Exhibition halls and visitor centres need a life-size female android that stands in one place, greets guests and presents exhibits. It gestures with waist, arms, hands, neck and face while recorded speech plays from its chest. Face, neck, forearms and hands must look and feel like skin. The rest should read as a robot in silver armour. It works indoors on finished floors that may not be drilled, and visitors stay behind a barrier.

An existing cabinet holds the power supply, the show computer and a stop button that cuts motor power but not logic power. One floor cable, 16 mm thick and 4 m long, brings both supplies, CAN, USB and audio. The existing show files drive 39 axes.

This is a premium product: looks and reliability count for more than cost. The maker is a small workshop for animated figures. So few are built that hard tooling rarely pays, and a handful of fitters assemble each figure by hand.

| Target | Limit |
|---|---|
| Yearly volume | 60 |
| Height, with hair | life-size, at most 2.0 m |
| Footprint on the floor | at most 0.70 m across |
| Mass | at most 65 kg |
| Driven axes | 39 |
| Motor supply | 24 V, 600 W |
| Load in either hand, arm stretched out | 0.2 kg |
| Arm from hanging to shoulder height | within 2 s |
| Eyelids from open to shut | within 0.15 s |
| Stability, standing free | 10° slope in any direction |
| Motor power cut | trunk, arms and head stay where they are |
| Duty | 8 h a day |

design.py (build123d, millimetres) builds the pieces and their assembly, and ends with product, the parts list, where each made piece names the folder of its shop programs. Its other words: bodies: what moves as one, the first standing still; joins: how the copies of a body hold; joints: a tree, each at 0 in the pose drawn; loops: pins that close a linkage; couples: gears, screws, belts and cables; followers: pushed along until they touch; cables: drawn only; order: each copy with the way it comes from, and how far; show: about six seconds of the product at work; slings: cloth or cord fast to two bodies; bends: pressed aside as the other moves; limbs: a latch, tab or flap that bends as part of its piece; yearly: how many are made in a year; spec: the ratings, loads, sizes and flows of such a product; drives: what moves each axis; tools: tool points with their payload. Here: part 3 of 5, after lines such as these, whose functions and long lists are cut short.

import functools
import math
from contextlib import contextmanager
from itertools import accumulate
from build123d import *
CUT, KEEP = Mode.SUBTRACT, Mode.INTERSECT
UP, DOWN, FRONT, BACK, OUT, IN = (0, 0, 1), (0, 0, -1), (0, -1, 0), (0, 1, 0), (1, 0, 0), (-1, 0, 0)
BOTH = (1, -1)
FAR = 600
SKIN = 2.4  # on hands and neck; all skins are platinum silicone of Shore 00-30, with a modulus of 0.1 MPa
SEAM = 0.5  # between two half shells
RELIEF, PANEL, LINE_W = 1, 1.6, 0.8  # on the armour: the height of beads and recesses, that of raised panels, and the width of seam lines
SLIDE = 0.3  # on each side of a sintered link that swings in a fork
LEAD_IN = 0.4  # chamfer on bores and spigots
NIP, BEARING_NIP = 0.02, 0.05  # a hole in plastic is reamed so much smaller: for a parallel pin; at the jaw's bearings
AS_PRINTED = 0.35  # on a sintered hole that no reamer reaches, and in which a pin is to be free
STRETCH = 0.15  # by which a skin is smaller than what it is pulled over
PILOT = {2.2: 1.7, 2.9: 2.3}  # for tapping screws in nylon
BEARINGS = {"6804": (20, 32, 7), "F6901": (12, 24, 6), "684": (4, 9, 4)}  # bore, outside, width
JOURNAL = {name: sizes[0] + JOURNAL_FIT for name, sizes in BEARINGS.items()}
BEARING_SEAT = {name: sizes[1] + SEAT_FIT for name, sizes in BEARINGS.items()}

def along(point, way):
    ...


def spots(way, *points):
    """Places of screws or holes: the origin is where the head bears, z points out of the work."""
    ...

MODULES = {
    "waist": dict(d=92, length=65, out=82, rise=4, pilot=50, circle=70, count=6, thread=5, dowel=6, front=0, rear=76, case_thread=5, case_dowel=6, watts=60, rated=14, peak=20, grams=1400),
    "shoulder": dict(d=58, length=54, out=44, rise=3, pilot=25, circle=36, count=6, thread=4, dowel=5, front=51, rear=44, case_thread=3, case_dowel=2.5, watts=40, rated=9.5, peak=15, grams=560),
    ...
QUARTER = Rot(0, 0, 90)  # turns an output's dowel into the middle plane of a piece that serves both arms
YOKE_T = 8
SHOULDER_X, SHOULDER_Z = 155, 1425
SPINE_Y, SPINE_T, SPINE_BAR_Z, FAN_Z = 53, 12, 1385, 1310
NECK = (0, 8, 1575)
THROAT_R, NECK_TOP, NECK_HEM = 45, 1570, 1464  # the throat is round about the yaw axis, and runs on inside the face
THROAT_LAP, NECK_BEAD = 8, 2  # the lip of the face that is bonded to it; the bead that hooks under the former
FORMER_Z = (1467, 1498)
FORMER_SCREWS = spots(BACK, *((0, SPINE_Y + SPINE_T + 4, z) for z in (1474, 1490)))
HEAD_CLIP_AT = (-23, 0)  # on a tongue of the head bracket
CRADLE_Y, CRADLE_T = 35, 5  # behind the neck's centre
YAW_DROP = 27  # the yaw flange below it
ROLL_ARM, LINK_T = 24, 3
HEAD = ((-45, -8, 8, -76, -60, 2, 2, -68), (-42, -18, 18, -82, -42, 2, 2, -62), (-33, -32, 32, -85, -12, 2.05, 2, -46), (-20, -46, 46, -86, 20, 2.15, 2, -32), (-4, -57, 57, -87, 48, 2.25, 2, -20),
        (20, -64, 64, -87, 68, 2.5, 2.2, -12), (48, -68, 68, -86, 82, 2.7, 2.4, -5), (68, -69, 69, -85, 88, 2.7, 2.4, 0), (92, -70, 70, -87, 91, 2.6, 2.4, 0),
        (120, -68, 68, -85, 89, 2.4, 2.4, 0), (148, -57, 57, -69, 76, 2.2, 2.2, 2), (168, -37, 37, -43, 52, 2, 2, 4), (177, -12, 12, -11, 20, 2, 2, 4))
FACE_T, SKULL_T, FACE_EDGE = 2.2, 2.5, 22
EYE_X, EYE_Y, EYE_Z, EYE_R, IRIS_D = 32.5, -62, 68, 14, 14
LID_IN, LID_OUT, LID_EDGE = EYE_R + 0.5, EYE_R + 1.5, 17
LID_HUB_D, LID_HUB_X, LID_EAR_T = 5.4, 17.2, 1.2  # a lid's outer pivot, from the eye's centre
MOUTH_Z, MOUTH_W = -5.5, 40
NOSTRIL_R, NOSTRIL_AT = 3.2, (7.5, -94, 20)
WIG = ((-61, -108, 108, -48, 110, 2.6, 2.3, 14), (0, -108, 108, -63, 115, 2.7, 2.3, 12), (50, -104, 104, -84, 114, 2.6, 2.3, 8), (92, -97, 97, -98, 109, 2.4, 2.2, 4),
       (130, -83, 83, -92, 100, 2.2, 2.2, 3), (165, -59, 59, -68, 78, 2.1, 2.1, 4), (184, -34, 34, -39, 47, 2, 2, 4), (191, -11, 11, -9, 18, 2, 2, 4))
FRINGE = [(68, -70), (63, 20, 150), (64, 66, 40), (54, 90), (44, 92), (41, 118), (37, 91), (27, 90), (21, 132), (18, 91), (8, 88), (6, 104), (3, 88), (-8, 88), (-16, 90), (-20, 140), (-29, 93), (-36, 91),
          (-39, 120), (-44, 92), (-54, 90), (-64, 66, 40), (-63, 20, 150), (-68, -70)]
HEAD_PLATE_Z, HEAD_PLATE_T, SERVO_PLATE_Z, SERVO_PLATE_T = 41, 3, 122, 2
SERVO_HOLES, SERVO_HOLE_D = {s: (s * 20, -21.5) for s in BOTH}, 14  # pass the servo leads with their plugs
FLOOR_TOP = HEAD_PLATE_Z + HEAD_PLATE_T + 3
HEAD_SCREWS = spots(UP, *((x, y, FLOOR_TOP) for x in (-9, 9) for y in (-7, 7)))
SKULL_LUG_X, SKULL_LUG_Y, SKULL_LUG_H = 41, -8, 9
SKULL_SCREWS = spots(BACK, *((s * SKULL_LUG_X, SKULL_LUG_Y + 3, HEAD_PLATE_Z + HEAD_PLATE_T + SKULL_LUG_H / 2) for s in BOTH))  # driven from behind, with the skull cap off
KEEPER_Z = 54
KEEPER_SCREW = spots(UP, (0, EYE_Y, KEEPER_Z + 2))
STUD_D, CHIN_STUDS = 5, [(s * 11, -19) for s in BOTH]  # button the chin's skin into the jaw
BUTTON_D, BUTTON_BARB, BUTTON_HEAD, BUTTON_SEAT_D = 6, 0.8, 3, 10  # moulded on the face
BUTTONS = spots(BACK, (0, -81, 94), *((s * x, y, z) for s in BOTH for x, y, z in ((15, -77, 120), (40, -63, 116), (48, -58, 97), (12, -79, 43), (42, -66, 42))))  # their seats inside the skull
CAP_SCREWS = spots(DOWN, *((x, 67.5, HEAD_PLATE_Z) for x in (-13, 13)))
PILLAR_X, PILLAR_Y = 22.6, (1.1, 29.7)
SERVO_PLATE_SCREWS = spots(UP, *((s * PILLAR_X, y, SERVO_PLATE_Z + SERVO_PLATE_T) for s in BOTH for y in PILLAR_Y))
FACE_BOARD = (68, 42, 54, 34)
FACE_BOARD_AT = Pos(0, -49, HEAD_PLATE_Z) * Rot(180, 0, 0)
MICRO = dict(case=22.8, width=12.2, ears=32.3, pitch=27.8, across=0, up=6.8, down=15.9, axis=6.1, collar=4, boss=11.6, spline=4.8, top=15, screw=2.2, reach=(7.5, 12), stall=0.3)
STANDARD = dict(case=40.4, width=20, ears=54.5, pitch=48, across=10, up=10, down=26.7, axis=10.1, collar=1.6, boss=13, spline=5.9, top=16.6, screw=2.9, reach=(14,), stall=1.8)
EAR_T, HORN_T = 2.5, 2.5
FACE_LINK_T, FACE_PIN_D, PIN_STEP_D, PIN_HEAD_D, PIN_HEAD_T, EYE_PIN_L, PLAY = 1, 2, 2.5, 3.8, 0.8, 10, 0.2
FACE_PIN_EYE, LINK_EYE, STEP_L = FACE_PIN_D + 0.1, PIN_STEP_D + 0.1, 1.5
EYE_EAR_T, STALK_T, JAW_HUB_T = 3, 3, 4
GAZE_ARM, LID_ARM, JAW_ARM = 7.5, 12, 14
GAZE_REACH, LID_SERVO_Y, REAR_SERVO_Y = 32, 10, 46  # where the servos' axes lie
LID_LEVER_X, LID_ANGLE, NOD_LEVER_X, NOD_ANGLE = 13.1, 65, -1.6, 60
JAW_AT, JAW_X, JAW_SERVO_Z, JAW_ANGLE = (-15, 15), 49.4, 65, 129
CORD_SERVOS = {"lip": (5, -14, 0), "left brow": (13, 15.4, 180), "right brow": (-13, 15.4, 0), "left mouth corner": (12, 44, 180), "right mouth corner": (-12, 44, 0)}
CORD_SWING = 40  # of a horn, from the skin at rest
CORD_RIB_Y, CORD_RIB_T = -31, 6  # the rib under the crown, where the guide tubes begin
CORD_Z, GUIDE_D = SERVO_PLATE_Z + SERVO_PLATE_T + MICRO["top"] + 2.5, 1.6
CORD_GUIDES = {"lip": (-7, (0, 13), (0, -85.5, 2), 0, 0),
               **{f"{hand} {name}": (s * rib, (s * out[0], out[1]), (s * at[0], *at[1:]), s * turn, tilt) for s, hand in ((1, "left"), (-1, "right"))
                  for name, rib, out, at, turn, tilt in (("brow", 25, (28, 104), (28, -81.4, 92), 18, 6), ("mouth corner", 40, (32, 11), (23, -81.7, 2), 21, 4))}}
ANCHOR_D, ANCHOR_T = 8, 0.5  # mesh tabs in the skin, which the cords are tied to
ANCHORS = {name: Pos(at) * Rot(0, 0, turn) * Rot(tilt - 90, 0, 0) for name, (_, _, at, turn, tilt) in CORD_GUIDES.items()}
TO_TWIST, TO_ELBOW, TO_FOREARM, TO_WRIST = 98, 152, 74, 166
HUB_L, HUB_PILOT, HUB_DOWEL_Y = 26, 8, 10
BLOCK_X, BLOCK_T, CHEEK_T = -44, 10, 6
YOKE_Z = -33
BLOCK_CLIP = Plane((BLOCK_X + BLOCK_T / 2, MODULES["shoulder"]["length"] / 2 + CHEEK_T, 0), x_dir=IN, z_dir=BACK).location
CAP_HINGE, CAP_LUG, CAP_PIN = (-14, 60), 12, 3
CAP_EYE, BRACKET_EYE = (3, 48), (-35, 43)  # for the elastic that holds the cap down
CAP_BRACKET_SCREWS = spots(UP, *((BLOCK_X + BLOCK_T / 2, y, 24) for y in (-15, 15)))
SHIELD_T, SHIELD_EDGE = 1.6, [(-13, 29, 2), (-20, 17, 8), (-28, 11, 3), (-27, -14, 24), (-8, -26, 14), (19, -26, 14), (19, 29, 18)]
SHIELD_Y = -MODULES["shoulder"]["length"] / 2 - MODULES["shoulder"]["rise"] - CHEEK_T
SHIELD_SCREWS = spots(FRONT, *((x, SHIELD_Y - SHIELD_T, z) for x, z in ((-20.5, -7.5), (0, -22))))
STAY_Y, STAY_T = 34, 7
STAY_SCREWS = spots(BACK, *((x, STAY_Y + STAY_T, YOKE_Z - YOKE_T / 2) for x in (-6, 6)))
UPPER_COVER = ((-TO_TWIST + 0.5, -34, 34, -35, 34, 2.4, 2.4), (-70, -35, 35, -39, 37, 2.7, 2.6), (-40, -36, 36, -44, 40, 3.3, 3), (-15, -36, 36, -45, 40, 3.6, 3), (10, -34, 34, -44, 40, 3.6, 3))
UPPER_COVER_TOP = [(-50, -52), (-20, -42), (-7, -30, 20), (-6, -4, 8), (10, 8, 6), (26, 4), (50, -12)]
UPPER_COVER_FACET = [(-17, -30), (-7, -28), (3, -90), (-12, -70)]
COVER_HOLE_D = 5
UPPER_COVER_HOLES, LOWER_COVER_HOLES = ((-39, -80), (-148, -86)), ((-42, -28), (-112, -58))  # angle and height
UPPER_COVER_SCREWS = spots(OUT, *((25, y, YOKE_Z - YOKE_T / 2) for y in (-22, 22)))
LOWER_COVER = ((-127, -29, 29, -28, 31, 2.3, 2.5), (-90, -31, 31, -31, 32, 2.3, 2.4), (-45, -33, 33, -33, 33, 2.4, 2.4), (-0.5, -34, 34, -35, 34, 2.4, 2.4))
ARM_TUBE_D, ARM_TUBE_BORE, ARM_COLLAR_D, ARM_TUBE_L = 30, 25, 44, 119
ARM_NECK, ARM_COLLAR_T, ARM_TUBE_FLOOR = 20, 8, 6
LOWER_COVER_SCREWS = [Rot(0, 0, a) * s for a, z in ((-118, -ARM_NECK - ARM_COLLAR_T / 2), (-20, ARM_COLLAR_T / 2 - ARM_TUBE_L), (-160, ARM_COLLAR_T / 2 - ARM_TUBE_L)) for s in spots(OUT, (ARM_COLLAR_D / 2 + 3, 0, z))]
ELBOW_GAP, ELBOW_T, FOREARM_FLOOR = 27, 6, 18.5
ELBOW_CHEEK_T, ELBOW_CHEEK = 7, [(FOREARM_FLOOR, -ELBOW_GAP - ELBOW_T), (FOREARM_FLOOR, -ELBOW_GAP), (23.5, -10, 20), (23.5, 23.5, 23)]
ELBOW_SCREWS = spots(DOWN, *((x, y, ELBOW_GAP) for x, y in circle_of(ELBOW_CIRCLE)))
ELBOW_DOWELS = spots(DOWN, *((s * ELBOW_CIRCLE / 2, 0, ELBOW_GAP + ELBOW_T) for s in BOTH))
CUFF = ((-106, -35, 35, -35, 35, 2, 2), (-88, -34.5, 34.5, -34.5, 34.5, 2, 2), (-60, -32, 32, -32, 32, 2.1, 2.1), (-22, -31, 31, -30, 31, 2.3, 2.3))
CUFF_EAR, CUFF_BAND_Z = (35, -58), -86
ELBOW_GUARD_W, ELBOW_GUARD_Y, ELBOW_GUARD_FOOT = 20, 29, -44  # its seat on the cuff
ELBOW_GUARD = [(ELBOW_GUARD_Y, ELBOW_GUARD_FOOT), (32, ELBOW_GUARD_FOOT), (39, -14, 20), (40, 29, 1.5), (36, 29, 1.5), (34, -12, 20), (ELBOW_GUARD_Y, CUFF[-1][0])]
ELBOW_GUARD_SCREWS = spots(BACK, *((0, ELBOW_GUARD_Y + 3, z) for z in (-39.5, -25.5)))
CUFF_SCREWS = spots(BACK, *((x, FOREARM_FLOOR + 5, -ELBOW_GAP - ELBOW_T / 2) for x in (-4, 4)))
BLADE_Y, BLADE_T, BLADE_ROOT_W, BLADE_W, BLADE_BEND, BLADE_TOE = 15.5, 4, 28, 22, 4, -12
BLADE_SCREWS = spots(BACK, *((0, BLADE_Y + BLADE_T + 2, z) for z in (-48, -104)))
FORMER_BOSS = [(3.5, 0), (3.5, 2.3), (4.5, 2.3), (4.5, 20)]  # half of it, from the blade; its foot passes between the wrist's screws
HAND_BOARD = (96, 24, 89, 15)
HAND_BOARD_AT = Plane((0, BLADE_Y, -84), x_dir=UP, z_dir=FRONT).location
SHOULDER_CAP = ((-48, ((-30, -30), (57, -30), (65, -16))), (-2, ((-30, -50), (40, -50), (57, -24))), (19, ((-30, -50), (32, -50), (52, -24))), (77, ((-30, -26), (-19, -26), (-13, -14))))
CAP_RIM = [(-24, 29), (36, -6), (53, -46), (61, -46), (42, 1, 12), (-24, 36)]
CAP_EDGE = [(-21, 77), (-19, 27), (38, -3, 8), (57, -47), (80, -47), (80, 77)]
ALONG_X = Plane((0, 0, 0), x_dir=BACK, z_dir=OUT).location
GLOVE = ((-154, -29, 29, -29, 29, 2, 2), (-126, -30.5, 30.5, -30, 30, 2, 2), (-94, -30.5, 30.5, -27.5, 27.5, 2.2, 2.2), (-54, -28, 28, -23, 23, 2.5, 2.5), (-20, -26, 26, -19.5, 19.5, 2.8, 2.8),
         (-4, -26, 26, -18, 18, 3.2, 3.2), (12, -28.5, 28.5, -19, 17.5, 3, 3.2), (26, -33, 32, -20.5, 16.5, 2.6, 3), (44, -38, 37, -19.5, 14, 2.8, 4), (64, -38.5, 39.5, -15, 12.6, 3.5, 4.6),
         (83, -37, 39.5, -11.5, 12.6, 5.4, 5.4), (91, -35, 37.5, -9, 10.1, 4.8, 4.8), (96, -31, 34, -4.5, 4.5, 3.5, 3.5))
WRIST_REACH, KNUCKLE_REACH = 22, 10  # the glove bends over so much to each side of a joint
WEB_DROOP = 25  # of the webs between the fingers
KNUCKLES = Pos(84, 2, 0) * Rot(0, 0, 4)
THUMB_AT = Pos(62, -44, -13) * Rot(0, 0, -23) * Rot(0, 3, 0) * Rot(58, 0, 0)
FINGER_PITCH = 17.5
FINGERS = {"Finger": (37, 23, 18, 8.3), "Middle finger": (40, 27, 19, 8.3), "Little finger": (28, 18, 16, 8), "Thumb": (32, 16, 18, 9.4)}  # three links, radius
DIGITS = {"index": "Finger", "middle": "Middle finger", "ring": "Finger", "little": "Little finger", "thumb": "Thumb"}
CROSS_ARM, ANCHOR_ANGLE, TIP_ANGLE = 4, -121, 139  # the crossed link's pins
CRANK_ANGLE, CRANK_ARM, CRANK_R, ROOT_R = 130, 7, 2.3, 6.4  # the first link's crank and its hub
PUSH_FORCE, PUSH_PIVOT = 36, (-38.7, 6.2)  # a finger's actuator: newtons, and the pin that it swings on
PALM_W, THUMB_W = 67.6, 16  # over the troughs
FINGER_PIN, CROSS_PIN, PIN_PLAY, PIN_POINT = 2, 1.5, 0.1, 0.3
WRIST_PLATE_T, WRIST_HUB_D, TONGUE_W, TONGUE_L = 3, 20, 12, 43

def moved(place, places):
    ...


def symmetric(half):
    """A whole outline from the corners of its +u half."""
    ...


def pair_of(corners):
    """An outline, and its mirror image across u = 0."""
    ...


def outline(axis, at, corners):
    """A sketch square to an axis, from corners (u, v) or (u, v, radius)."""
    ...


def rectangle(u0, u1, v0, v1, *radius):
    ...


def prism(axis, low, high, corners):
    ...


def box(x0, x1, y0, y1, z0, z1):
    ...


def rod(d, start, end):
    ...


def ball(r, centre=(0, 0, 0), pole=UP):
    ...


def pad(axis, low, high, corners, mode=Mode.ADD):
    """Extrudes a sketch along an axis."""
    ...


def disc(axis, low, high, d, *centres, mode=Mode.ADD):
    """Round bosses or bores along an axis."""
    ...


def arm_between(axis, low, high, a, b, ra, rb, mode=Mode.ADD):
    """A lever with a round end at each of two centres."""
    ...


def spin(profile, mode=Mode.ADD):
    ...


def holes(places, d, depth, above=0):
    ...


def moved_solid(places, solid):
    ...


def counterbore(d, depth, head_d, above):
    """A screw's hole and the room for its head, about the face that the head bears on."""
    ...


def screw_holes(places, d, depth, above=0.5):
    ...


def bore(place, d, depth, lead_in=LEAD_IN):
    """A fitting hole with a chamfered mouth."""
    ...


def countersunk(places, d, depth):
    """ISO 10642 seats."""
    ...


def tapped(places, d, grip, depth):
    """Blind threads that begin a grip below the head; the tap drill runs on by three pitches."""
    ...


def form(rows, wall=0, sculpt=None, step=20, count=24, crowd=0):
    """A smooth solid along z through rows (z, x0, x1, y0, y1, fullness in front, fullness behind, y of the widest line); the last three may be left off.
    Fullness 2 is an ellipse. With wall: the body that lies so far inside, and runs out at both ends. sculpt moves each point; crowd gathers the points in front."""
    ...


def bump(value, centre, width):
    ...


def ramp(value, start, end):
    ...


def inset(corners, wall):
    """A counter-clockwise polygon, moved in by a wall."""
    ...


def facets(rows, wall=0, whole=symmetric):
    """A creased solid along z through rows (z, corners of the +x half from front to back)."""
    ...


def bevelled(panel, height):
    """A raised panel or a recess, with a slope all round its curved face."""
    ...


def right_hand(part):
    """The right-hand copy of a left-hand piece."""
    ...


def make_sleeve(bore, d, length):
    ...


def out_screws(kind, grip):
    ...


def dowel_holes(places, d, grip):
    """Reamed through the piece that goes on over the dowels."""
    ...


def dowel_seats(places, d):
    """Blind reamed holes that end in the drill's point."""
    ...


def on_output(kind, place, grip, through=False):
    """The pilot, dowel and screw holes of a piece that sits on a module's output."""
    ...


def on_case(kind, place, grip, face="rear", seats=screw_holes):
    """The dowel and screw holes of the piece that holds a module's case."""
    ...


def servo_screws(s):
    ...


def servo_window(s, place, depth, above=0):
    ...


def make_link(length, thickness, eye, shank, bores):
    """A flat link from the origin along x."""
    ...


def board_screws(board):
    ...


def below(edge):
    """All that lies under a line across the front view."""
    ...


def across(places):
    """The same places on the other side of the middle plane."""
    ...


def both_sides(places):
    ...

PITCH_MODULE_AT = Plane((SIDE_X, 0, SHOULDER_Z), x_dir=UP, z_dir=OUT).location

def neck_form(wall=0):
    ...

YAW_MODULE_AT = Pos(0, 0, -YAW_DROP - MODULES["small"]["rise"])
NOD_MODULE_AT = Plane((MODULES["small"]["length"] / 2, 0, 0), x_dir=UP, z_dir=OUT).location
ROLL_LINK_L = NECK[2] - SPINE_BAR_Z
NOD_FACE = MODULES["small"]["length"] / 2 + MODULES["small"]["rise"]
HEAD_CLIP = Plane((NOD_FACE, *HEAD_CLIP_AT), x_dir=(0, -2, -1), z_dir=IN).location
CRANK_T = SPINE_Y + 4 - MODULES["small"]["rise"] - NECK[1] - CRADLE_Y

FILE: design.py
def make_roll_crank():
    """Drawn on its module's axes."""
    rise = MODULES["small"]["rise"]
    with BuildPart() as crank:
        pad("z", rise + CRANK_T - CRADLE_T, rise + CRANK_T, symmetric([(0, -14, 20), (ROLL_ARM + 4.5, -4.5, 4), (ROLL_ARM + 4.5, 4.5, 4), (0, 14, 20)]))
        disc("z", rise, rise + CRANK_T, MODULES["small"]["out"])
        on_output("small", Location(), CRANK_T, through=True)
        disc("z", rise, rise + CRANK_T, 3, (-ROLL_ARM, 0), (ROLL_ARM, 0), mode=CUT)
    return crank.part


def make_roll_link():
    return make_link(ROLL_LINK_L, LINK_T, 8, 6, (3.1, 3.1))


def make_neck_yoke():
    """Turns with the yaw module and holds the pitch module by its back."""
    face = -MODULES["small"]["length"] / 2
    with BuildPart() as yoke:
        pad("x", face - 5, face, symmetric([(13, -YAW_DROP), (13, -18, 10), (16.5, -8, 20), (16.5, 16.5, 16)]))
        add(box(face, 13, -13, 13, -YAW_DROP, -YAW_DROP + 5))
        on_output("small", YAW_MODULE_AT, 5, through=True)
        on_case("small", NOD_MODULE_AT, 5)
    return yoke.part


def make_head_bracket():
    y, z = HEAD_CLIP_AT
    with BuildPart() as bracket:
        tongue = [(-12, z + 5, 7), (y - 5, z + 5, 4.5), (y - 5, z - 4, 4.5)]
        pad("x", NOD_FACE, NOD_FACE + 5, [(12, -12, 11.5), (12, HEAD_PLATE_Z), (-12, HEAD_PLATE_Z), *tongue, (-4, -12, 11.5)])
        add(box(-14, NOD_FACE, -12, 12, HEAD_PLATE_Z - 6, HEAD_PLATE_Z))
        holes([HEAD_CLIP], 3, 5)
        on_output("small", NOD_MODULE_AT, 5, through=True)
        holes(HEAD_SCREWS, 3, 12)
    return bracket.part


def make_neck_former():
    back = SPINE_Y + SPINE_T
    with BuildPart() as former:
        add(neck_form(SKIN - STRETCH))
        add(box(-FAR, FAR, -FAR, FAR, *FORMER_Z), mode=KEEP)
        add(neck_form(SKIN + 2), mode=CUT)
        add(box(-8, 8, back, 90, *FORMER_Z) & neck_form(SKIN + 1))
        screw_holes(FORMER_SCREWS, 3, 4)
        holes(FORMER_SCREWS, 6.4, 0, 10)
    return former.part


def neck_skin():
    """A skin is the body that the mould's halves shape, less the room that its core takes."""
    with BuildPart() as room:
        add(neck_form(SKIN))
        add(box(-FAR, FAR, -FAR, FAR, NECK_HEM - 1, FORMER_Z[0]) - neck_form(SKIN + NECK_BEAD), mode=CUT)
        pad("x", -120, 120, rectangle(-60, 90, NECK_TOP, 1620))
        pad("x", -120, 120, [(-100, 1400), (100, 1400), (100, NECK_HEM), (-33, NECK_HEM), (-36, 1430), (-100, 1430)])
    return neck_form(), room.part


def skin_from(outer, room):
    with BuildPart() as skin:
        add(outer)
        add(room, mode=CUT)
    return skin.part


def make_neck_skin():
    return skin_from(*neck_skin())


# ================================================================ head
def polar(r, angle):
    return r * math.cos(math.radians(angle)), r * math.sin(math.radians(angle))


def under_face(depth):
    """The rows of the head, so far under the skin."""
    x, y, z = 1 - depth / 70, 1 - depth / 89, 1 - depth / 111
    return tuple((66 + (r[0] - 66) * z, r[1] * x, r[2] * x, r[3] * y, r[4] * y, r[5], r[6], r[7] * y) for r in HEAD)


def sockets(x, y, z):
    return x, y + 5.5 * bump(abs(x), EYE_X - 4, 21) * bump(z, EYE_Z - 1, 17) * ramp(y, -30, -60), z


def features(x, y, z):
    """Nose, cheeks, lips, chin, and the lids' bulge over each eye."""
    if y > -30:
        return x, y, z
    a, lips = abs(x), max(1 - (x / (MOUTH_W / 2 + 3)) ** 2, 0)
    rise = 5 * ramp(z, 76, 32) * ramp(z, 14, 30) * bump(x, 0, 11) + 9 * bump(x, 0, 9) * bump(z, 27, 8 if z < 27 else 13) + 3.6 * bump(a, 11.5, 5) * bump(z, 23.5, 5.5)
    rise += 5 * bump(a, 37, 19) * bump(z, 32, 21) + 3 * bump(x, 0, 24) * bump(z, -2, 17) + 2 * bump(x, 0, 15) * bump(z, -33, 9) - bump(x, 0, 16) * bump(z, -22, 5)
    rise += 5.2 * lips * (bump(z, MOUTH_Z + 1 + 5.5 * lips - 1.6 * bump(x, 0, 4), 4.2) + 1.15 * bump(z, MOUTH_Z - 1 - 5 * lips, 4.8)) - 1.5 * lips * bump(z, MOUTH_Z, 2.5)
    y = sockets(x, y, z)[1] - rise * ramp(y, -30, -60)
    lid = EYE_Y - (EYE_R + 4.4) + ((a - EYE_X) ** 2 + (z - EYE_Z) ** 2) / 32
    return x, y if lid > y + 30 else -1.2 * math.log(math.exp(-y / 1.2) + math.exp(-lid / 1.2)), z


def skull_form(depth):
    return form(under_face(depth), 0, sockets, 11, 36, 0.35)


def almond(side):
    inner, outer = (side * (EYE_X - 14), 0, EYE_Z - 2), (side * (EYE_X + 15), 0, EYE_Z + 2)
    return Face(Wire([Edge.make_three_point_arc(inner, (side * EYE_X, 0, EYE_Z + h), outer) for h in (8, -6.2)]))


def face_skin():
    r = BUTTON_D / 2
    with BuildPart() as button:
        spin([(0, -20), (r, -20), (r, 0), (r + BUTTON_BARB, 0), (r + BUTTON_BARB, 1), (r - LEAD_IN, BUTTON_HEAD), (0, BUTTON_HEAD)])
    with BuildPart() as room:
        add(skull_form(FACE_T))
        disc("y", -100, -75, STUD_D, *CHIN_STUDS, mode=CUT)
        add(moved_solid(BUTTONS, button.part), mode=CUT)
        add(moved_solid(ANCHORS.values(), rod(ANCHOR_D, (0, 0, 0), (0, 0, 3))))
        add([ball(LID_OUT + 0.7, (s * EYE_X, EYE_Y, EYE_Z), BACK) for s in BOTH])
        for s in BOTH:
            disc("x", s * EYE_X, s * (EYE_X + LID_HUB_X + STEP_L + PIN_HEAD_T + 0.4), LID_HUB_D + 1, EYE_AXIS)  # room for the lid's outer pivot
            extrude(almond(s).moved(Pos(0, EYE_Y, 0)), 40, FRONT)
        pad("y", -110, -70, symmetric([(0, MOUTH_Z - 0.8), (MOUTH_W / 2, MOUTH_Z - 0.5), (MOUTH_W / 2, MOUTH_Z + 0.1), (0, MOUTH_Z + 0.8)]))
        add(rod(2 * (THROAT_R + FACE_T), (0, 0, -80), (0, 0, NECK_TOP - NECK[2] - 1)) - skull_form(FACE_T + THROAT_LAP), mode=CUT)  # the lip that lies on the throat
        add(rod(2 * THROAT_R, (0, 0, -80), (0, 0, 6)))
        pad("x", -100, 100, [(-12, -80), (-12, 0), (FACE_EDGE, 20), (FACE_EDGE, 150), (-120, 150), (-120, 200), (150, 200), (150, -80)])
    with BuildPart() as head:
        add(form(HEAD, 0, features, 3.4, 76, 0.6))
        add([ball(NOSTRIL_R, at, OUT) for at, in pair_of([NOSTRIL_AT])], mode=CUT)
    return head.part, room.part


def make_face_skin():
    return skin_from(*face_skin())


def make_skin_anchor():
    with BuildPart() as tab:
        disc("z", 0, ANCHOR_T, ANCHOR_D)
    return tab.part


def skull_shell():
    add(skull_form(FACE_T - STRETCH))
    add(skull_form(FACE_T + SKULL_T), mode=CUT)


def teeth(gum, edge):
    """Eight teeth on a plate of gum."""
    add(box(-30, 30, -100, -66, gum, gum + math.copysign(2.5, gum - edge)) & skull_form(FACE_T + 1))
    add([box(-2.6, 2.6, -22, -19.5, edge, gum).moved(Pos(0, -57, 0) * Rot(0, 0, 16 * (k - 3.5))) for k in range(8)])


def make_skull():
    top = HEAD_PLATE_Z + HEAD_PLATE_T
    with BuildPart() as skull:
        skull_shell()
        pad("x", -100, 100, [(-100, -1), (-58, -1), (-50, 6), (-SEAM, 6), (-SEAM, 200), (-100, 200)], KEEP)
        pad("y", -100, -44, rectangle(-53, 53, 50, 87, 12), CUT)  # orbits
        lugs = lambda s: (box(s * 40, s * 80, -44, -32, top, top + 7), box(s * (SKULL_LUG_X - 4), s * 80, SKULL_LUG_Y - 10, SKULL_LUG_Y, top, top + SKULL_LUG_H),
                          rod(11, (s * (JAW_X + JAW_HUB_T + 0.3), *JAW_AT), (s * 70, *JAW_AT)))
        add([lug & skull_form(FACE_T + 1) for s in BOTH for lug in lugs(s)])
        teeth(0, MOUTH_Z + 0.5)
        disc("x", -80, 80, BEARINGS["684"][0] - BEARING_NIP, JAW_AT, mode=CUT)
        add(box(-FAR, FAR, CORD_RIB_Y - CORD_RIB_T, CORD_RIB_Y, CORD_Z - 4, 200) & skull_form(FACE_T + 1))
        ribs, outlets, anchors, *_ = zip(*CORD_GUIDES.values())
        disc("y", CORD_RIB_Y - CORD_RIB_T, CORD_RIB_Y, GUIDE_D + 0.4, *((x, CORD_Z) for x in ribs), mode=CUT)
        disc("y", -100, -50, GUIDE_D + 0.4, *outlets, mode=CUT)
        grooves = [[(x0 - 0.9, z0), (x1 - 0.9, z1), (x1 + 0.9, z1), (x0 + 0.9, z0)] for (x0, z0), (x1, _, z1) in zip(outlets, anchors)]  # for the cords, under the skin
        add([prism("y", -100, -50, corners) - skull_form(FACE_T + 1) for corners in grooves], mode=CUT)
        add([seat & skull_form(FACE_T + 1) for seat in moved_solid(BUTTONS, rod(BUTTON_SEAT_D, (0, 0, 0), (0, 0, -20)))])
        holes(BUTTONS, BUTTON_D, 20)
        holes(SKULL_SCREWS, PILOT[2.2], 10.5)
    return skull.part


def make_skull_cap():
    top = HEAD_PLATE_Z + HEAD_PLATE_T
    with BuildPart() as cap:
        skull_shell()
        pad("x", -100, 100, [(0, 14), (20, 22), (50, 38), (120, 38), (120, 200), (0, 200)], KEEP)
        add(box(-19, 19, 63, 100, top, top + 7) & skull_form(FACE_T + 1.4))
        holes(CAP_SCREWS, PILOT[2.2], 10.5)
    return cap.part


JAW_PIN = tuple(c + d for c, d in zip(JAW_AT, polar(JAW_ARM, JAW_ANGLE)))


def make_jaw():
    with BuildPart() as jaw:
        add(skull_form(FACE_T + 0.4))
        add(skull_form(FACE_T + 3.3), mode=CUT)
        pad("x", -100, 100, [(-100, -10), (-48, -10), (-48, -18), (-70, -34), (-72, -50), (-100, -50)], KEEP)
        teeth(-11, MOUTH_Z - 0.5)
        for s in BOTH:
            add(Solid.make_loft([outline("z", z, rectangle(s * x, s * (x + 3), y, y + w)).outer_wire() for z, x, y, w in ((-15, 35, -57, 13), (-6, 43, -47, 16), (3, 48.5, -31, 16), (13, JAW_X, -28, 10))], ruled=True))
            disc("x", s * JAW_X, s * (JAW_X + JAW_HUB_T), 14, JAW_AT)
        arm_between("x", JAW_X, JAW_X + JAW_HUB_T, JAW_AT, JAW_PIN, 6, 3.5)
        disc("x", -80, 80, BEARINGS["684"][1] - BEARING_NIP, JAW_AT, mode=CUT)
        disc("x", 0, 80, FACE_PIN_D, JAW_PIN, mode=CUT)
        disc("y", -100, -60, STUD_D, *CHIN_STUDS, mode=CUT)
    return jaw.part


def strands(x, y, z):
    swell = 1 + 0.007 * math.cos(24 * math.atan2(x, y - 4)) * ramp(z, 190, 150)
    return x * swell, 4 + (y - 4) * swell, z


def make_wig():
    inside = ((-70, -72, 72, -90, 94, 2.6, 2.4, 0), (20, -72, 72, -90, 94, 2.6, 2.4, 0), *(r for r in under_face(-1) if r[0] > 90))
    with BuildPart() as wig:
        add(form(WIG, 0, strands, 20, 72))
        add(form(inside, step=16), mode=CUT)
        pad("y", -130, -18, FRINGE, CUT)
        add(box(-FAR, FAR, 24, FAR, 100, 165) & (form(inside, 0, None, 16, 25).moved(Pos(0, 1, 1)) - skull_form(FACE_T - STRETCH)))  # the net cap
    return wig.part


def servo_at(axis_point, top_way, long_way, s=MICRO):
    """A servo whose horn's top lies at a point."""
    return Plane(Vector(axis_point) - Vector(top_way) * s["top"], x_dir=-Vector(long_way), z_dir=top_way).location


GAZE_SERVO = {s: servo_at((s * EYE_X, EYE_Y + GAZE_REACH, EYE_Z + FACE_LINK_T / 2 + PLAY), DOWN, BACK) for s in BOTH}
LID_SERVO = {s: servo_at((s * LID_LEVER_X, LID_SERVO_Y, EYE_Z), (-s, 0, 0), BACK) for s in BOTH}
NOD_SERVO = servo_at((NOD_LEVER_X, REAR_SERVO_Y, EYE_Z), OUT, UP)
JAW_SERVO = servo_at((JAW_X - FACE_LINK_T - 2 * PLAY, REAR_SERVO_Y, JAW_SERVO_Z), OUT, UP, STANDARD)
CORD_SERVO = {name: Pos(x, y, SERVO_PLATE_Z + SERVO_PLATE_T) * Rot(0, 0, turn) for name, (x, y, turn) in CORD_SERVOS.items()}
CORD_PULL = {name: 1 if turn else -1 for name, (_, _, turn) in CORD_SERVOS.items()}  # the way that a horn turns to draw its cord back
CORD_HORN = {name: Vector(*polar(1, turn + 180 - CORD_PULL[name] * CORD_SWING / 2)) for name, (_, _, turn) in CORD_SERVOS.items()}
EYE_AXIS = (EYE_Y, EYE_Z)
EAR_X = (6.5, 6.5 + EYE_EAR_T)


def make_head_plate():
    with BuildPart() as plate:
        pad("z", HEAD_PLATE_Z, HEAD_PLATE_Z + HEAD_PLATE_T, symmetric([(31, -71, 5), (47.5, -44, 4), (47.5, -32, 4), (34, -20, 8), (34, 58, 6), (18, 71.5, 4)]))
        screw_holes(HEAD_SCREWS, 3, FLOOR_TOP - HEAD_PLATE_Z)
        screw_holes(CAP_SCREWS, 2.2, HEAD_PLATE_T)
        holes(moved(FACE_BOARD_AT, board_screws(FACE_BOARD)), 3, 10)
        disc("z", 0, 60, SERVO_HOLE_D, *SERVO_HOLES.values(), mode=CUT)
    return plate.part


def make_servo_plate():
    with BuildPart() as plate:
        pad("z", SERVO_PLATE_Z, SERVO_PLATE_Z + SERVO_PLATE_T, symmetric([(20, -25, 5), (39, 0, 8), (39, 40, 8), (36, 54, 5)]))
        screw_holes(SERVO_PLATE_SCREWS, 2.2, 2)
        for place in CORD_SERVO.values():
            servo_window(MICRO, place, 3)
            holes(moved(place, servo_screws(MICRO)), 2, 6)
    return plate.part


def make_face_frame():
    """Carries the eyes, the servos for lids, eye pitch and jaw, and the servo plate."""
    low = HEAD_PLATE_Z + HEAD_PLATE_T
    nod, jaw = NOD_SERVO.position.X, JAW_SERVO.position.X
    with BuildPart() as frame:
        pad("z", low, FLOOR_TOP, symmetric([(EAR_X[1], -68), (EAR_X[1] + 2, -14, 6), (32, -4, 4), (32, 60, 4)]))
        for s in BOTH:
            pad("x", s * EAR_X[0], s * EAR_X[1], [(-68, low), (-54, low), (EYE_Y + 3.5, EYE_Z + 3.5, 3), (EYE_Y - 3.5, EYE_Z + 3.5, 3)])
            add(box(s * (PILLAR_X - 3), s * (PILLAR_X + 3), PILLAR_Y[0] - 2.6, PILLAR_Y[1] + 2.6, low, SERVO_PLATE_Z))
            add(box(s * 10, s * 30, PILLAR_Y[0] + 2.5, PILLAR_Y[1] - 2.7, EYE_Z - MICRO["width"] / 2 - 0.25, 130), mode=CUT)
            holes(moved(LID_SERVO[s] * Pos(0, 0, EAR_T) * Rot(180, 0, 0), servo_screws(MICRO)), PILOT[2.2], 9)
            pad("z", low, low + SKULL_LUG_H, [(s * x, SKULL_LUG_Y + y) for x, y in ((24, 0), (SKULL_LUG_X + 4, 0), (SKULL_LUG_X + 4, 3), (SKULL_LUG_X - 4, 3), (30, 12), (24, 12))])
        add(box(-EAR_X[0], EAR_X[0], EYE_Y - 4, EYE_Y + 4, low, KEEPER_Z))
        add([box(nod - 6, nod, REAR_SERVO_Y - 10, REAR_SERVO_Y + 10, low, 92), box(jaw - 7, jaw, REAR_SERVO_Y - 13, REAR_SERVO_Y + 13, low, 103)])
        for s, place in ((MICRO, NOD_SERVO), (STANDARD, JAW_SERVO)):
            servo_window(s, place, 8)
            holes(moved(place, servo_screws(s)), PILOT[s["screw"]], 10)
        disc("x", -12, 12, PIN_STEP_D, EYE_AXIS, mode=CUT)
        screw_holes(HEAD_SCREWS, 3, 3)
        screw_holes(SKULL_SCREWS, 2.2, 3)
        holes(SERVO_PLATE_SCREWS + KEEPER_SCREW, PILOT[2.2], 9)
    return frame.part


def make_eye_pin_keeper():
    """Stands between the heads of the two eye pins, which slide into the frame's ears by hand."""
    foot, head = EAR_X[0] - SLIDE, EAR_X[0] - PIN_HEAD_T - 0.1
    with BuildPart() as keeper:
        pad("y", EYE_Y - 4, EYE_Y + 4, symmetric([(foot, KEEPER_Z), (foot, EYE_Z - 4), (head, EYE_Z - 3), (head, EYE_Z + 2.5, 0.5)]))
        screw_holes(KEEPER_SCREW, 2.2, 2)
        holes(KEEPER_SCREW, 5, 0, 20)
    return keeper.part


def make_eye_carrier():
    """Pitches both eyes and their yaw servos, and has an ear outside each eye for its lid; its origin lies midway between them."""
    to_eye = Pos(0, -EYE_Y, -EYE_Z)
    deck, ear = GAZE_SERVO[1].position.Z - EYE_Z, EYE_X + LID_HUB_X + (STEP_L + LID_EAR_T) / 2
    with BuildPart() as carrier:
        add(box(-ear, ear, 17.5, 20.8, -9, -4))
        for s in BOTH:
            arm_between("x", s * (ear - EYE_EAR_T), s * ear, (0, 0), (19.5, -6.5), LID_HUB_D / 2, 2.4)
            disc("x", s * (ear - EYE_EAR_T), s * (ear - LID_EAR_T), LID_HUB_D + 2, mode=CUT)
            disc("x", s * (ear - LID_EAR_T), s * ear, LINK_EYE, mode=CUT)
            arm_between("x", s * (EAR_X[1] + 0.3), s * (LID_LEVER_X - 0.3), (0, 0), (19.5, -6.5), 3.2, 2.4)
            pad("z", -STALK_T / 2, STALK_T / 2, rectangle(s * EYE_X - 2.5, s * EYE_X + 2.5, -2.6, 20.8, 2))
            add([box(s * EYE_X - 2.5, s * EYE_X + 2.5, 17.5, 20.8, -6, 0), box(s * 20, s * 23, 18, 20.8, -6, deck), box(s * 20, s * 23, 18, 34, 4, deck), box(s * 20, s * 42, 18, 56, deck, deck + 5.5)])
            servo_window(MICRO, to_eye * GAZE_SERVO[s], 6)
            holes(moved(to_eye * GAZE_SERVO[s], servo_screws(MICRO)), PILOT[2.2], 9)
        arm_between("x", NOD_LEVER_X - HORN_T, NOD_LEVER_X, (19.5, -6.5), polar(LID_ARM, NOD_ANGLE), 2.4, 2.6)
        disc("x", -14, 14, FACE_PIN_D + AS_PRINTED, mode=CUT)  # the stalks hide it from a reamer
        disc("x", -6, 0, FACE_PIN_D, polar(LID_ARM, NOD_ANGLE), mode=CUT)
        disc("z", -2, 2, FACE_PIN_EYE, (-EYE_X, 0), (EYE_X, 0), mode=CUT)
    return carrier.part


IRIS_Y = -math.sqrt(EYE_R ** 2 - (IRIS_D / 2) ** 2)


def make_eyeball():
    with BuildPart() as eye:
        add(ball(EYE_R, pole=BACK))
        add(box(-FAR, FAR, 2.5, FAR, -FAR, FAR), mode=CUT)
        pad("z", -STALK_T / 2 - SLIDE, STALK_T / 2 + SLIDE, [(-6, 3), (-3.5, -3.5, 2), (3, -3.5), (7, -4.5, 2), (12, -2, 2), (12, 3)], CUT)
        disc("y", -20, IRIS_Y + 1.5, IRIS_D + 0.1, mode=CUT)
        disc("z", -20, 20, FACE_PIN_D - NIP, (0, 0), (GAZE_ARM, 0), mode=CUT)
    return eye.part


def make_iris():
    with BuildPart() as iris:
        add(ball(EYE_R, pole=BACK))
        disc("y", -20, IRIS_Y + 1.5, IRIS_D, mode=KEEP)
    return iris.part


@functools.cache
def make_eyelid(side):
    """About the centre of the left eye. It turns on a pin at each corner, and the outer pin's head and its own hub hold it endwise on the carrier's ear."""
    if side < 0:
        return right_hand(make_eyelid(1))
    hub = LID_LEVER_X - EYE_X
    with BuildPart() as lid:
        add(ball(LID_OUT, pole=BACK))
        pad("x", -20, 20, [(0, 0), polar(40, 180 - LID_EDGE), polar(40, 135), polar(40, 98)], KEEP)
        disc("x", hub, -EYE_R + 1, 6.4)
        disc("x", EYE_R - 1, LID_HUB_X, LID_HUB_D)
        add(ball(LID_IN, pole=BACK), mode=CUT)
        arm_between("x", hub, hub + HORN_T, (0, 0), polar(LID_ARM, LID_ANGLE), 3, 2.4)
        disc("x", hub, hub + 3.7, FACE_PIN_EYE, mode=CUT)
        disc("x", 0, LID_HUB_X, FACE_PIN_D, mode=CUT)
        disc("x", hub, hub + HORN_T, FACE_PIN_D, polar(LID_ARM, LID_ANGLE), mode=CUT)
    return lid.part


def make_lash_strip():
    """Lies against the lid's edge."""
    with BuildPart() as lashes:
        disc("z", -0.3, 0, 2 * EYE_R + 17)
        disc("z", -0.3, 0, 2 * LID_IN, mode=CUT)
        pad("z", -1, 1, [(0, 0), (-16, -30), (16, -30)], KEEP)
    return lashes.part


FACE_LINKS = {"Gaze link": GAZE_REACH, "Lid link": LID_SERVO_Y - EYE_Y, "Eye pitch link": REAR_SERVO_Y - EYE_Y, "Jaw link": math.dist(JAW_AT, (REAR_SERVO_Y, JAW_SERVO_Z))}


def make_face_link(name):
    """The gaze link's second eye runs on a parallel pin."""
    eye, shank = (6, 5) if name == "Jaw link" else (5, 3.2)
    return make_link(FACE_LINKS[name], FACE_LINK_T, eye, shank, (LINK_EYE, FACE_PIN_EYE if name == "Gaze link" else LINK_EYE))


# ================================================================ shoulders and arms
SHOULDER, ARM, SMALL, WRIST = (MODULES[k] for k in ("shoulder", "arm", "small", "wrist"))
ROLL_MODULE_AT = Plane((0, -SHOULDER["length"] / 2, 0), x_dir=OUT, z_dir=FRONT).location
TWIST_MODULE_AT = Pos(0, 0, YOKE_Z - YOKE_T - ARM["length"]) * Rot(180, 0, 0)
ELBOW_MODULE_AT = Plane((ARM["length"] / 2, 0, 0), x_dir=DOWN, z_dir=OUT).location
FOREARM_MODULE_AT = Pos(0, 0, -ELBOW_GAP - ELBOW_T - SMALL["length"]) * Rot(180, 0, 0)
WRIST_MODULE_AT = Plane((0, BLADE_Y - WRIST["length"], 0), x_dir=OUT, z_dir=FRONT).location


HUB_AT = Pos(-SHOULDER_X, 0, -SHOULDER_Z) * PITCH_MODULE_AT
HUB_DOWELS = spots(UP, *((0, s * HUB_DOWEL_Y, SHOULDER["rise"] + HUB_L) for s in BOTH))
BLOCK_SCREWS = moved(HUB_AT, out_screws("shoulder", HUB_L + BLOCK_T))


def hub_profile():
    """From the pilot to the foot, on the pitch module's axes."""
    z, r, pilot = SHOULDER["rise"] + HUB_L, SHOULDER["out"] / 2, HUB_PILOT / 2 - 0.015
    return [(pilot - LEAD_IN, z + 3), (pilot, z + 3 - LEAD_IN), (pilot, z), (r - LEAD_IN, z), (r, z - LEAD_IN), (r, z - HUB_L)]


def make_shoulder_hub():
    """Six screws clamp it between the block and the module's output, whose crossed-roller bearing alone carries the arm."""
    profile = hub_profile()
    with BuildPart() as hub:
        spin([(0, profile[0][1]), *profile, (0, profile[-1][1])])
        on_output("shoulder", Location(), HUB_L)
        dowel_seats(HUB_DOWELS, SHOULDER["dowel"])
    return hub.part

def make_shoulder_block():
    """Turns with the pitch hub and holds the roll module by its back; the origin is where both axes meet."""
    back, r = SHOULDER["length"] / 2, SHOULDER["d"] / 2
    with BuildPart() as block:
        pad("y", back, back + CHEEK_T, [(BLOCK_X, -20), (-24, -20, 10), (-12, -r, 20), (r, -r, 28), (r, r, 28), (-12, r, 20), (-24, 20, 10), (BLOCK_X, 20)])
        add(box(BLOCK_X, BLOCK_X + BLOCK_T, -23, back, -20, 20))
        disc("y", back + CHEEK_T, STAY_Y, 23)
        disc("y", STAY_Y, STAY_Y + STAY_T, JOURNAL["6804"])
        chamfer(block.edges().sort_by(Axis.Y)[-1], LEAD_IN)
        on_case("shoulder", ROLL_MODULE_AT, CHEEK_T, seats=countersunk)
        bore(along((BLOCK_X, 0, 0), IN), HUB_PILOT, BLOCK_T)
        screw_holes(BLOCK_SCREWS, 4, BLOCK_T)
        dowel_holes(moved(HUB_AT, HUB_DOWELS), SHOULDER["dowel"], BLOCK_T)
        tapped([BLOCK_CLIP], 3, 0, 6)
        tapped(CAP_BRACKET_SCREWS + [Rot(180, 0, 0) * s for s in CAP_BRACKET_SCREWS], 3, 4, 7)
    return block.part


def make_shoulder_yoke():
    face = -SHOULDER["length"] / 2 - SHOULDER["rise"]
    with BuildPart() as yoke:
        pad("y", face - CHEEK_T, face, symmetric([(18, YOKE_Z - YOKE_T), (18, -24, 14), (24.5, -12, 20), (24.5, 24.5, 24)]))
        add(box(-18, 18, face, STAY_Y, YOKE_Z - YOKE_T, YOKE_Z))
        on_output("shoulder", ROLL_MODULE_AT * QUARTER, CHEEK_T, through=True)
        countersunk(moved(ROLL_MODULE_AT * QUARTER, out_screws("shoulder", CHEEK_T)), 4, CHEEK_T)
        holes(SHIELD_SCREWS + across(SHIELD_SCREWS[:1]), 3, SHIELD_T + CHEEK_T)
        on_case("arm", TWIST_MODULE_AT, YOKE_T)
        tapped(STAY_SCREWS, 4, STAY_T, 11)
        tapped(both_sides(UPPER_COVER_SCREWS), 3, 7, 7)
    return yoke.part


def make_shoulder_shield():
    """Hides the screws of the roll output; left and right are alike."""
    with BuildPart() as shield:
        pad("y", SHIELD_Y - SHIELD_T, SHIELD_Y, SHIELD_EDGE)
        screw_holes(SHIELD_SCREWS, 3, SHIELD_T)
    return shield.part


def make_shoulder_stay():
    """The yoke's rear cheek, with the bearing opposite the roll module's output."""
    with BuildPart() as stay:
        pad("y", STAY_Y, STAY_Y + STAY_T, symmetric([(13, YOKE_Z - YOKE_T - 1.5, 4), (21, -6, 30), (21, 21, 20.5)]))
        bore(along((0, STAY_Y + STAY_T, 0), BACK), BEARING_SEAT["6804"], STAY_T)
        screw_holes(STAY_SCREWS, 4, STAY_T)
    return stay.part


def make_cap_bracket():
    x, z = CAP_HINGE
    with BuildPart() as bracket:
        add(box(BLOCK_X + 1, BLOCK_X + BLOCK_T, -19, 19, 20, 24))
        pad("y", -9, 9, [(BLOCK_X + 1, 21), (BLOCK_X + BLOCK_T, 21), (-32, 38, 6), (x + 2, z - 4), (x - 3, z + 3), (BLOCK_X + 3, 46, 8)])
        disc("y", -CAP_LUG, CAP_LUG, 9, CAP_HINGE)
        disc("y", -CAP_LUG, CAP_LUG, CAP_PIN + PIN_PLAY, CAP_HINGE, mode=CUT)
        disc("y", -CAP_LUG, CAP_LUG, 2.5, BRACKET_EYE, mode=CUT)
        screw_holes(CAP_BRACKET_SCREWS, 3, 4)
    return bracket.part


def make_shoulder_cap():
    """Hangs on a pin at its tip and rides on the arm; an elastic keeps it there when the arm is raised."""
    whole = lambda half: [*half, *((x, -y) for x, y in half[::-1])]
    solid = lambda wall: facets([(z, [(x - 1.3 * wall * (z > 0), y) for x, y in half]) for z, half in SHOULDER_CAP], 0, lambda half: inset(whole(half), wall)).moved(Pos(0, 0, -0.3 * wall))
    with BuildPart() as cap:
        add(solid(0))
        add(prism("y", -80, 80, CAP_RIM) & solid(-RELIEF))
        add(solid(2.2) & box(-FAR, FAR, -FAR, FAR, -FAR, CAP_EDGE[0][1] - 2), mode=CUT)
        pad("y", -80, 80, CAP_EDGE, KEEP)
        add([rod(9, (CAP_HINGE[0], s * (CAP_LUG + 0.3), CAP_HINGE[1]), (CAP_HINGE[0], s * 50, CAP_HINGE[1])) & solid(1) for s in BOTH])
        add(rod(14, (55, -8, -34), (55, 8, -34)) & solid(1))  # the skid
        add(prism("y", -2, 2, [(CAP_EYE[0] + u, CAP_EYE[1] + v, *r) for u, v, *r in ((-3.5, -3.5, 3), (25, -3.5), (-3.5, 25))]) & solid(1))
        disc("y", -2, 2, 2.5, CAP_EYE, mode=CUT)
        disc("y", -60, 60, CAP_PIN - NIP, CAP_HINGE, mode=CUT)
    return cap.part


def seams_and_holes(core, places):
    """The line down each side of an arm cover, which is printed in one piece"""
    add(box(-60, 60, -LINE_W / 2, LINE_W / 2, -FAR, FAR) - core, mode=CUT)
    add([rod(COVER_HOLE_D, (20, 0, z), (60, 0, z)).moved(Rot(0, 0, angle)) for angle, z in places], mode=CUT)


@functools.cache
def make_upper_arm_cover(side):
    if side < 0:
        return right_hand(make_upper_arm_cover(1))
    with BuildPart() as cover:
        add(form(UPPER_COVER, count=32))
        add(form(UPPER_COVER, 2.4, count=32), mode=CUT)
        add(below(UPPER_COVER_TOP), mode=KEEP)
        add(box(-FAR, FAR, 20, FAR, YOKE_Z + 2, FAR) + box(-FAR, 18, 20, FAR, YOKE_Z - YOKE_T - 4, FAR), mode=CUT)
        add([box(18, 60, y - 5, y + 5, YOKE_Z - YOKE_T - 1, YOKE_Z + 1) & form(UPPER_COVER, 1.2, count=32) for y in (s.position.Y for s in UPPER_COVER_SCREWS)])
        screw_holes(UPPER_COVER_SCREWS, 3, 7)
        holes(UPPER_COVER_SCREWS, 6.4, 0, 20)
        add(bevelled(prism("y", -60, -10, UPPER_COVER_FACET) - form(UPPER_COVER, RELIEF, count=32), RELIEF), mode=CUT)
        seams_and_holes(form(UPPER_COVER, RELIEF, count=32), UPPER_COVER_HOLES)
    return cover.part


ARM_TUBE_SCREWS = [Pos(0, 0, ARM["rise"]) * Rot(180, 0, 0) * s * Pos(0, 0, -3) for s in LOWER_COVER_SCREWS + across(LOWER_COVER_SCREWS[:1])]


def make_arm_tube():
    """Drawn on the twist module's axes."""
    z, r, collar, end = ARM["rise"], ARM_TUBE_D / 2, ARM_COLLAR_D / 2, ARM["rise"] + ARM_TUBE_L
    first, second = z + ARM_NECK, end - ARM_COLLAR_T
    with BuildPart() as tube:
        spin([(0, z), (r, z), (r, first), (collar, first), (collar, first + ARM_COLLAR_T), (r, first + ARM_COLLAR_T), (r, second), (collar, second), (collar, end),
              (ARM_TUBE_BORE / 2, end), (ARM_TUBE_BORE / 2, z + ARM_TUBE_FLOOR), (0, z + ARM_TUBE_FLOOR)])
        on_output("arm", QUARTER, ARM_TUBE_FLOOR, through=True)
        holes(spots(UP, *((s.position.X, 0, end) for s in ELBOW_DOWELS)), ARM["dowel"], ARM_COLLAR_T)
        holes(spots(UP, *((s.position.X, s.position.Y, end) for s in ELBOW_SCREWS)), 3, ARM_COLLAR_T)
        holes(ARM_TUBE_SCREWS, 3, 11, 1)
    return tube.part


@functools.cache
def make_lower_arm_cover(side):
    if side < 0:
        return right_hand(make_lower_arm_cover(1))
    arch = lambda w, top: symmetric([(w + 2, -130), (w, top, w - 0.5)])
    with BuildPart() as cover:
        add(form(LOWER_COVER))
        add(form(LOWER_COVER, 2.4), mode=CUT)
        add([box(-5, 5, -5, 5, -3 - 1, 20).moved(s) & form(LOWER_COVER, 1.2) for s in LOWER_COVER_SCREWS])
        disc("z", -130, 0, ARM_COLLAR_D + 0.1, mode=CUT)
        pad("y", -60, 60, [(-40, -128), (-40, -123), (-24, -123), (-22, -ARM_TUBE_L + 0.5), (40, -ARM_TUBE_L + 0.5), (40, -128)], CUT)
        pad("y", -60, -12, arch(15, -82), CUT)
        add(prism("y", -60, -12, arch(21, -72)) - form(LOWER_COVER, RELIEF), mode=CUT)
        disc("y", -60, -12, 2.5, (-18, -106), (18, -106), mode=CUT)
        seams_and_holes(form(LOWER_COVER, RELIEF), LOWER_COVER_HOLES)
        screw_holes(LOWER_COVER_SCREWS, 3, 4)
        holes(LOWER_COVER_SCREWS, 6.2, 0, 20)
        holes([Pos(0, 0, -ARM_COLLAR_T / 2 + 1) * LOWER_COVER_SCREWS[1]], 4.5, 0, 20)  # the outer screw's recess is open to the edge
    return cover.part


def make_elbow_bracket():
    """Hangs on the arm tube and holds the elbow module by its output; the origin is on the elbow's axis."""
    face = ARM["length"] / 2 + ARM["rise"]
    with BuildPart() as bracket:
        pad("x", face, face + 5, symmetric([(17, -17, 16.5), (17, ELBOW_GAP + ELBOW_T)]))
        add(box(-ARM_COLLAR_D / 2, face, -17, 17, ELBOW_GAP, ELBOW_GAP + ELBOW_T))
        on_output("arm", ELBOW_MODULE_AT, 5, through=True)
        screw_holes(ELBOW_SCREWS, 3, ELBOW_T)
        dowel_holes(ELBOW_DOWELS, ARM["dowel"], ELBOW_T)
    return bracket.part


def make_forearm_bracket():
    face = -ARM["length"] / 2
    with BuildPart() as bracket:
        pad("x", face - ELBOW_CHEEK_T, face, symmetric(ELBOW_CHEEK))
        add(box(face, 16, -FOREARM_FLOOR, FOREARM_FLOOR, -ELBOW_GAP - ELBOW_T, -ELBOW_GAP))
        on_case("arm", ELBOW_MODULE_AT, ELBOW_CHEEK_T, seats=countersunk)
        on_case("small", FOREARM_MODULE_AT, ELBOW_T)
        tapped(CUFF_SCREWS + [Rot(0, 0, 180) * s for s in CUFF_SCREWS], 3, 5, 8)
    return bracket.part


def make_elbow_cover():
    """Hides the screws of the elbow module; left and right are alike."""
    face = -ARM["length"] / 2 - ELBOW_CHEEK_T
    with BuildPart() as cover:
        pad("x", face - SHIELD_T, face, symmetric(ELBOW_CHEEK))
        chamfer(cover.faces().sort_by(Axis.X)[0].edges(), SHIELD_T / 2)
    return cover.part


def make_elbow_guard():
    """Goes on over the elbow's plugs when the arm is wired, and keeps them in; left and right are alike."""
    with BuildPart() as guard:
        pad("x", -ELBOW_GUARD_W / 2, ELBOW_GUARD_W / 2, ELBOW_GUARD)
        screw_holes(ELBOW_GUARD_SCREWS, 2.9, 3)
        holes(ELBOW_GUARD_SCREWS, 6.4, 0, 10)
    return guard.part


@functools.cache
def make_cuff(side):
    """With its band, the scoop that the elbow bends into, and the guard's seat behind."""
    if side < 0:
        return right_hand(make_cuff(1))
    z = -ELBOW_GAP - ELBOW_T
    with BuildPart() as cuff:
        add(form(CUFF))
        add(form(CUFF, -RELIEF) & box(-FAR, FAR, -FAR, FAR, CUFF[0][0] + RELIEF, CUFF_BAND_Z))
        for ear, in pair_of([CUFF_EAR]):
            arm_between("y", -4, 4, (0.8 * ear[0], ear[1]), ear, 5, 3.5)
            disc("y", -4, 4, 3, ear, mode=CUT)
        add(form(CUFF, 2.2), mode=CUT)
        pad("x", -60, 60, [(-60, -50), (-24, -48), (-8, z - 1), (19.5, z - 1), (22, -20), (60, -20), (60, 0), (-60, 0)], CUT)
        add(box(-12, 12, FOREARM_FLOOR, 40, ELBOW_GUARD_FOOT - 2, CUFF[-1][0]) & form(CUFF, 1))
        add(box(-ELBOW_GUARD_W / 2 - SLIDE, ELBOW_GUARD_W / 2 + SLIDE, ELBOW_GUARD_Y, 40, ELBOW_GUARD_FOOT - SLIDE, 0), mode=CUT)
        holes(ELBOW_GUARD_SCREWS, PILOT[2.9], 14)
        add(moved_solid(CUFF_SCREWS, counterbore(3, 5, 6.2, 30)), mode=CUT)
        add(prism("y", -60, -10, symmetric([(8, -64, 4), (19, -44)])) - form(CUFF, 1), mode=CUT)
        add(box(-60, 60, -LINE_W / 2, LINE_W / 2, -FAR, FAR) - form(CUFF, 0.8), mode=CUT)  # a line down each side; it is printed in one piece
    return cuff.part


def make_forearm_blade():
    """Bent steel sheet from the forearm module's output to the wrist module's back; it tapers from the fold on."""
    out, root, r, fold = BLADE_Y + BLADE_T, BLADE_ROOT_W / 2, BLADE_W / 2, -BLADE_BEND - BLADE_T
    with BuildPart() as blade:
        pad("x", -root, root, [(BLADE_TOE, 0), (out, 0, BLADE_BEND + BLADE_T), (out, -TO_WRIST), (BLADE_Y, -TO_WRIST), (BLADE_Y, -BLADE_T, BLADE_BEND), (BLADE_TOE, -BLADE_T)])
        add([prism("y", BLADE_Y, out, [(s * root, fold), (s * r, -TO_WRIST), (s * root, -TO_WRIST)]) for s in BOTH], mode=CUT)
        disc("y", BLADE_Y, out, BLADE_W, (0, -TO_WRIST))
        on_output("small", Pos(0, 0, SMALL["rise"]) * Rot(180, 0, 0) * QUARTER, BLADE_T, through=True)
        on_case("wrist", Pos(0, 0, -TO_WRIST) * WRIST_MODULE_AT, BLADE_T)
        holes(BLADE_SCREWS + moved(HAND_BOARD_AT, board_screws(HAND_BOARD)), 3, 12)
    return blade.part


def forearm_form(wall):
    """The inside of the glove's sleeve, on the forearm's axes."""
    return form(GLOVE[:-1], wall, step=6, count=32).moved(Pos(0, 0, -TO_WRIST) * Rot(0, 90, 0) * ALONG_X)


def make_forearm_former():
    with BuildPart() as former:
        add(forearm_form(SKIN - STRETCH))
        add(forearm_form(SKIN + 1.8), mode=CUT)
        add(box(-FAR, FAR, -FAR, FAR, -112, -14), mode=KEEP)
        pad("y", -40, 0, rectangle(-13, 13, -130, -90, 6), CUT)  # the hand is plugged into its board through here
        add([prism("z", s.position.Z - 5, s.position.Z + 5, symmetric(FORMER_BOSS)).moved(Pos(0, BLADE_Y + BLADE_T, 0)) & forearm_form(SKIN + 1) for s in BLADE_SCREWS])
        screw_holes(BLADE_SCREWS, 3, 2)
        holes(BLADE_SCREWS, 6, 0, 12)
    return former.part


def make_skin_band():
    """Wound round the glove, on its former, at the mouth of the cuff."""
    return make_sleeve(60, 64, 8)


# ================================================================ hands
ANCHOR, TIP_PIN = polar(CROSS_ARM, ANCHOR_ANGLE), polar(CROSS_ARM, TIP_ANGLE)
DIGIT_AT = {**{name: KNUCKLES * Pos(0, (k - 1.5) * FINGER_PITCH, 0) for k, name in enumerate(list(DIGITS)[:4])}, "thumb": THUMB_AT}
CRANK_PIN = polar(CRANK_ARM, CRANK_ANGLE)
# The pins across the palm: piece, x and z, the side that its clip is on, the way that the clip comes from, and the length of the thumb's dowel.
PALM_PINS = (("Knuckle pin", (0, 0), -1, UP, THUMB_W), ("Knuckle pin", ANCHOR, 1, DOWN, THUMB_W), ("Actuator pin", PUSH_PIVOT, 1, UP, 8))


def cross_link_length(kind):
    return math.dist(ANCHOR, (FINGERS[kind][0] + TIP_PIN[0], TIP_PIN[1]))


def ball_of_thumb(x, y, z):
    swell = ramp(x, -8, -30) * ramp(y, 10, -6) * ramp(z, 8, 36) * ramp(z, 76, 56)
    return x - 8 * swell, y - 8 * swell, z


def bent(y, z, joint, angle, reach):
    """A point of a straight limb, when all beyond a joint is turned toward the palm."""
    c, s = polar(1, angle * ramp(z, joint - reach, joint + reach))
    return y * c - (z - joint) * s, joint + (z - joint) * c + y * s


def hand_form(wall=0, wrist=0):
    """Forearm and palm, with the wrist bent back; the inside ends at the knuckles."""
    def sculpt(*point):
        x, y, z = ball_of_thumb(*point)
        return x, *bent(*bent(y, z, KNUCKLES.position.X, WEB_DROOP, KNUCKLE_REACH), 0, -wrist, WRIST_REACH)

    return form(GLOVE[:-1] if wall else GLOVE, wall, sculpt, step=6, count=32).moved(ALONG_X)


CHEEK_Y = BLADE_Y - WRIST["length"] - WRIST["rise"]
PALM_SCREWS = spots(FRONT, *((x, CHEEK_Y - WRIST_PLATE_T, 0) for x in (26, 39)))


def make_wrist_plate():
    """Carries the palm on the wrist module's output; left and right are alike."""
    with BuildPart() as plate:
        edge = [(0, WRIST_HUB_D / 2), (16, TONGUE_W / 2, 6), (TONGUE_L, TONGUE_W / 2, 3)]
        disc("y", CHEEK_Y - WRIST_PLATE_T, CHEEK_Y, WRIST_HUB_D)
        pad("y", CHEEK_Y - WRIST_PLATE_T, CHEEK_Y, [*edge, *((x, -z, *r) for x, z, *r in edge[::-1])])
        on_output("wrist", Rot(0, -90, 0) * WRIST_MODULE_AT * QUARTER, WRIST_PLATE_T, through=True)
        screw_holes(PALM_SCREWS, 2.9, WRIST_PLATE_T)
    return plate.part


def clip_seat(at, end, way):
    """The middle of a long pin's groove; x points out of the clip's slot."""
    return KNUCKLES * Plane((at[0], end * FINGER_PITCH, at[1]), x_dir=way, z_dir=BACK).location
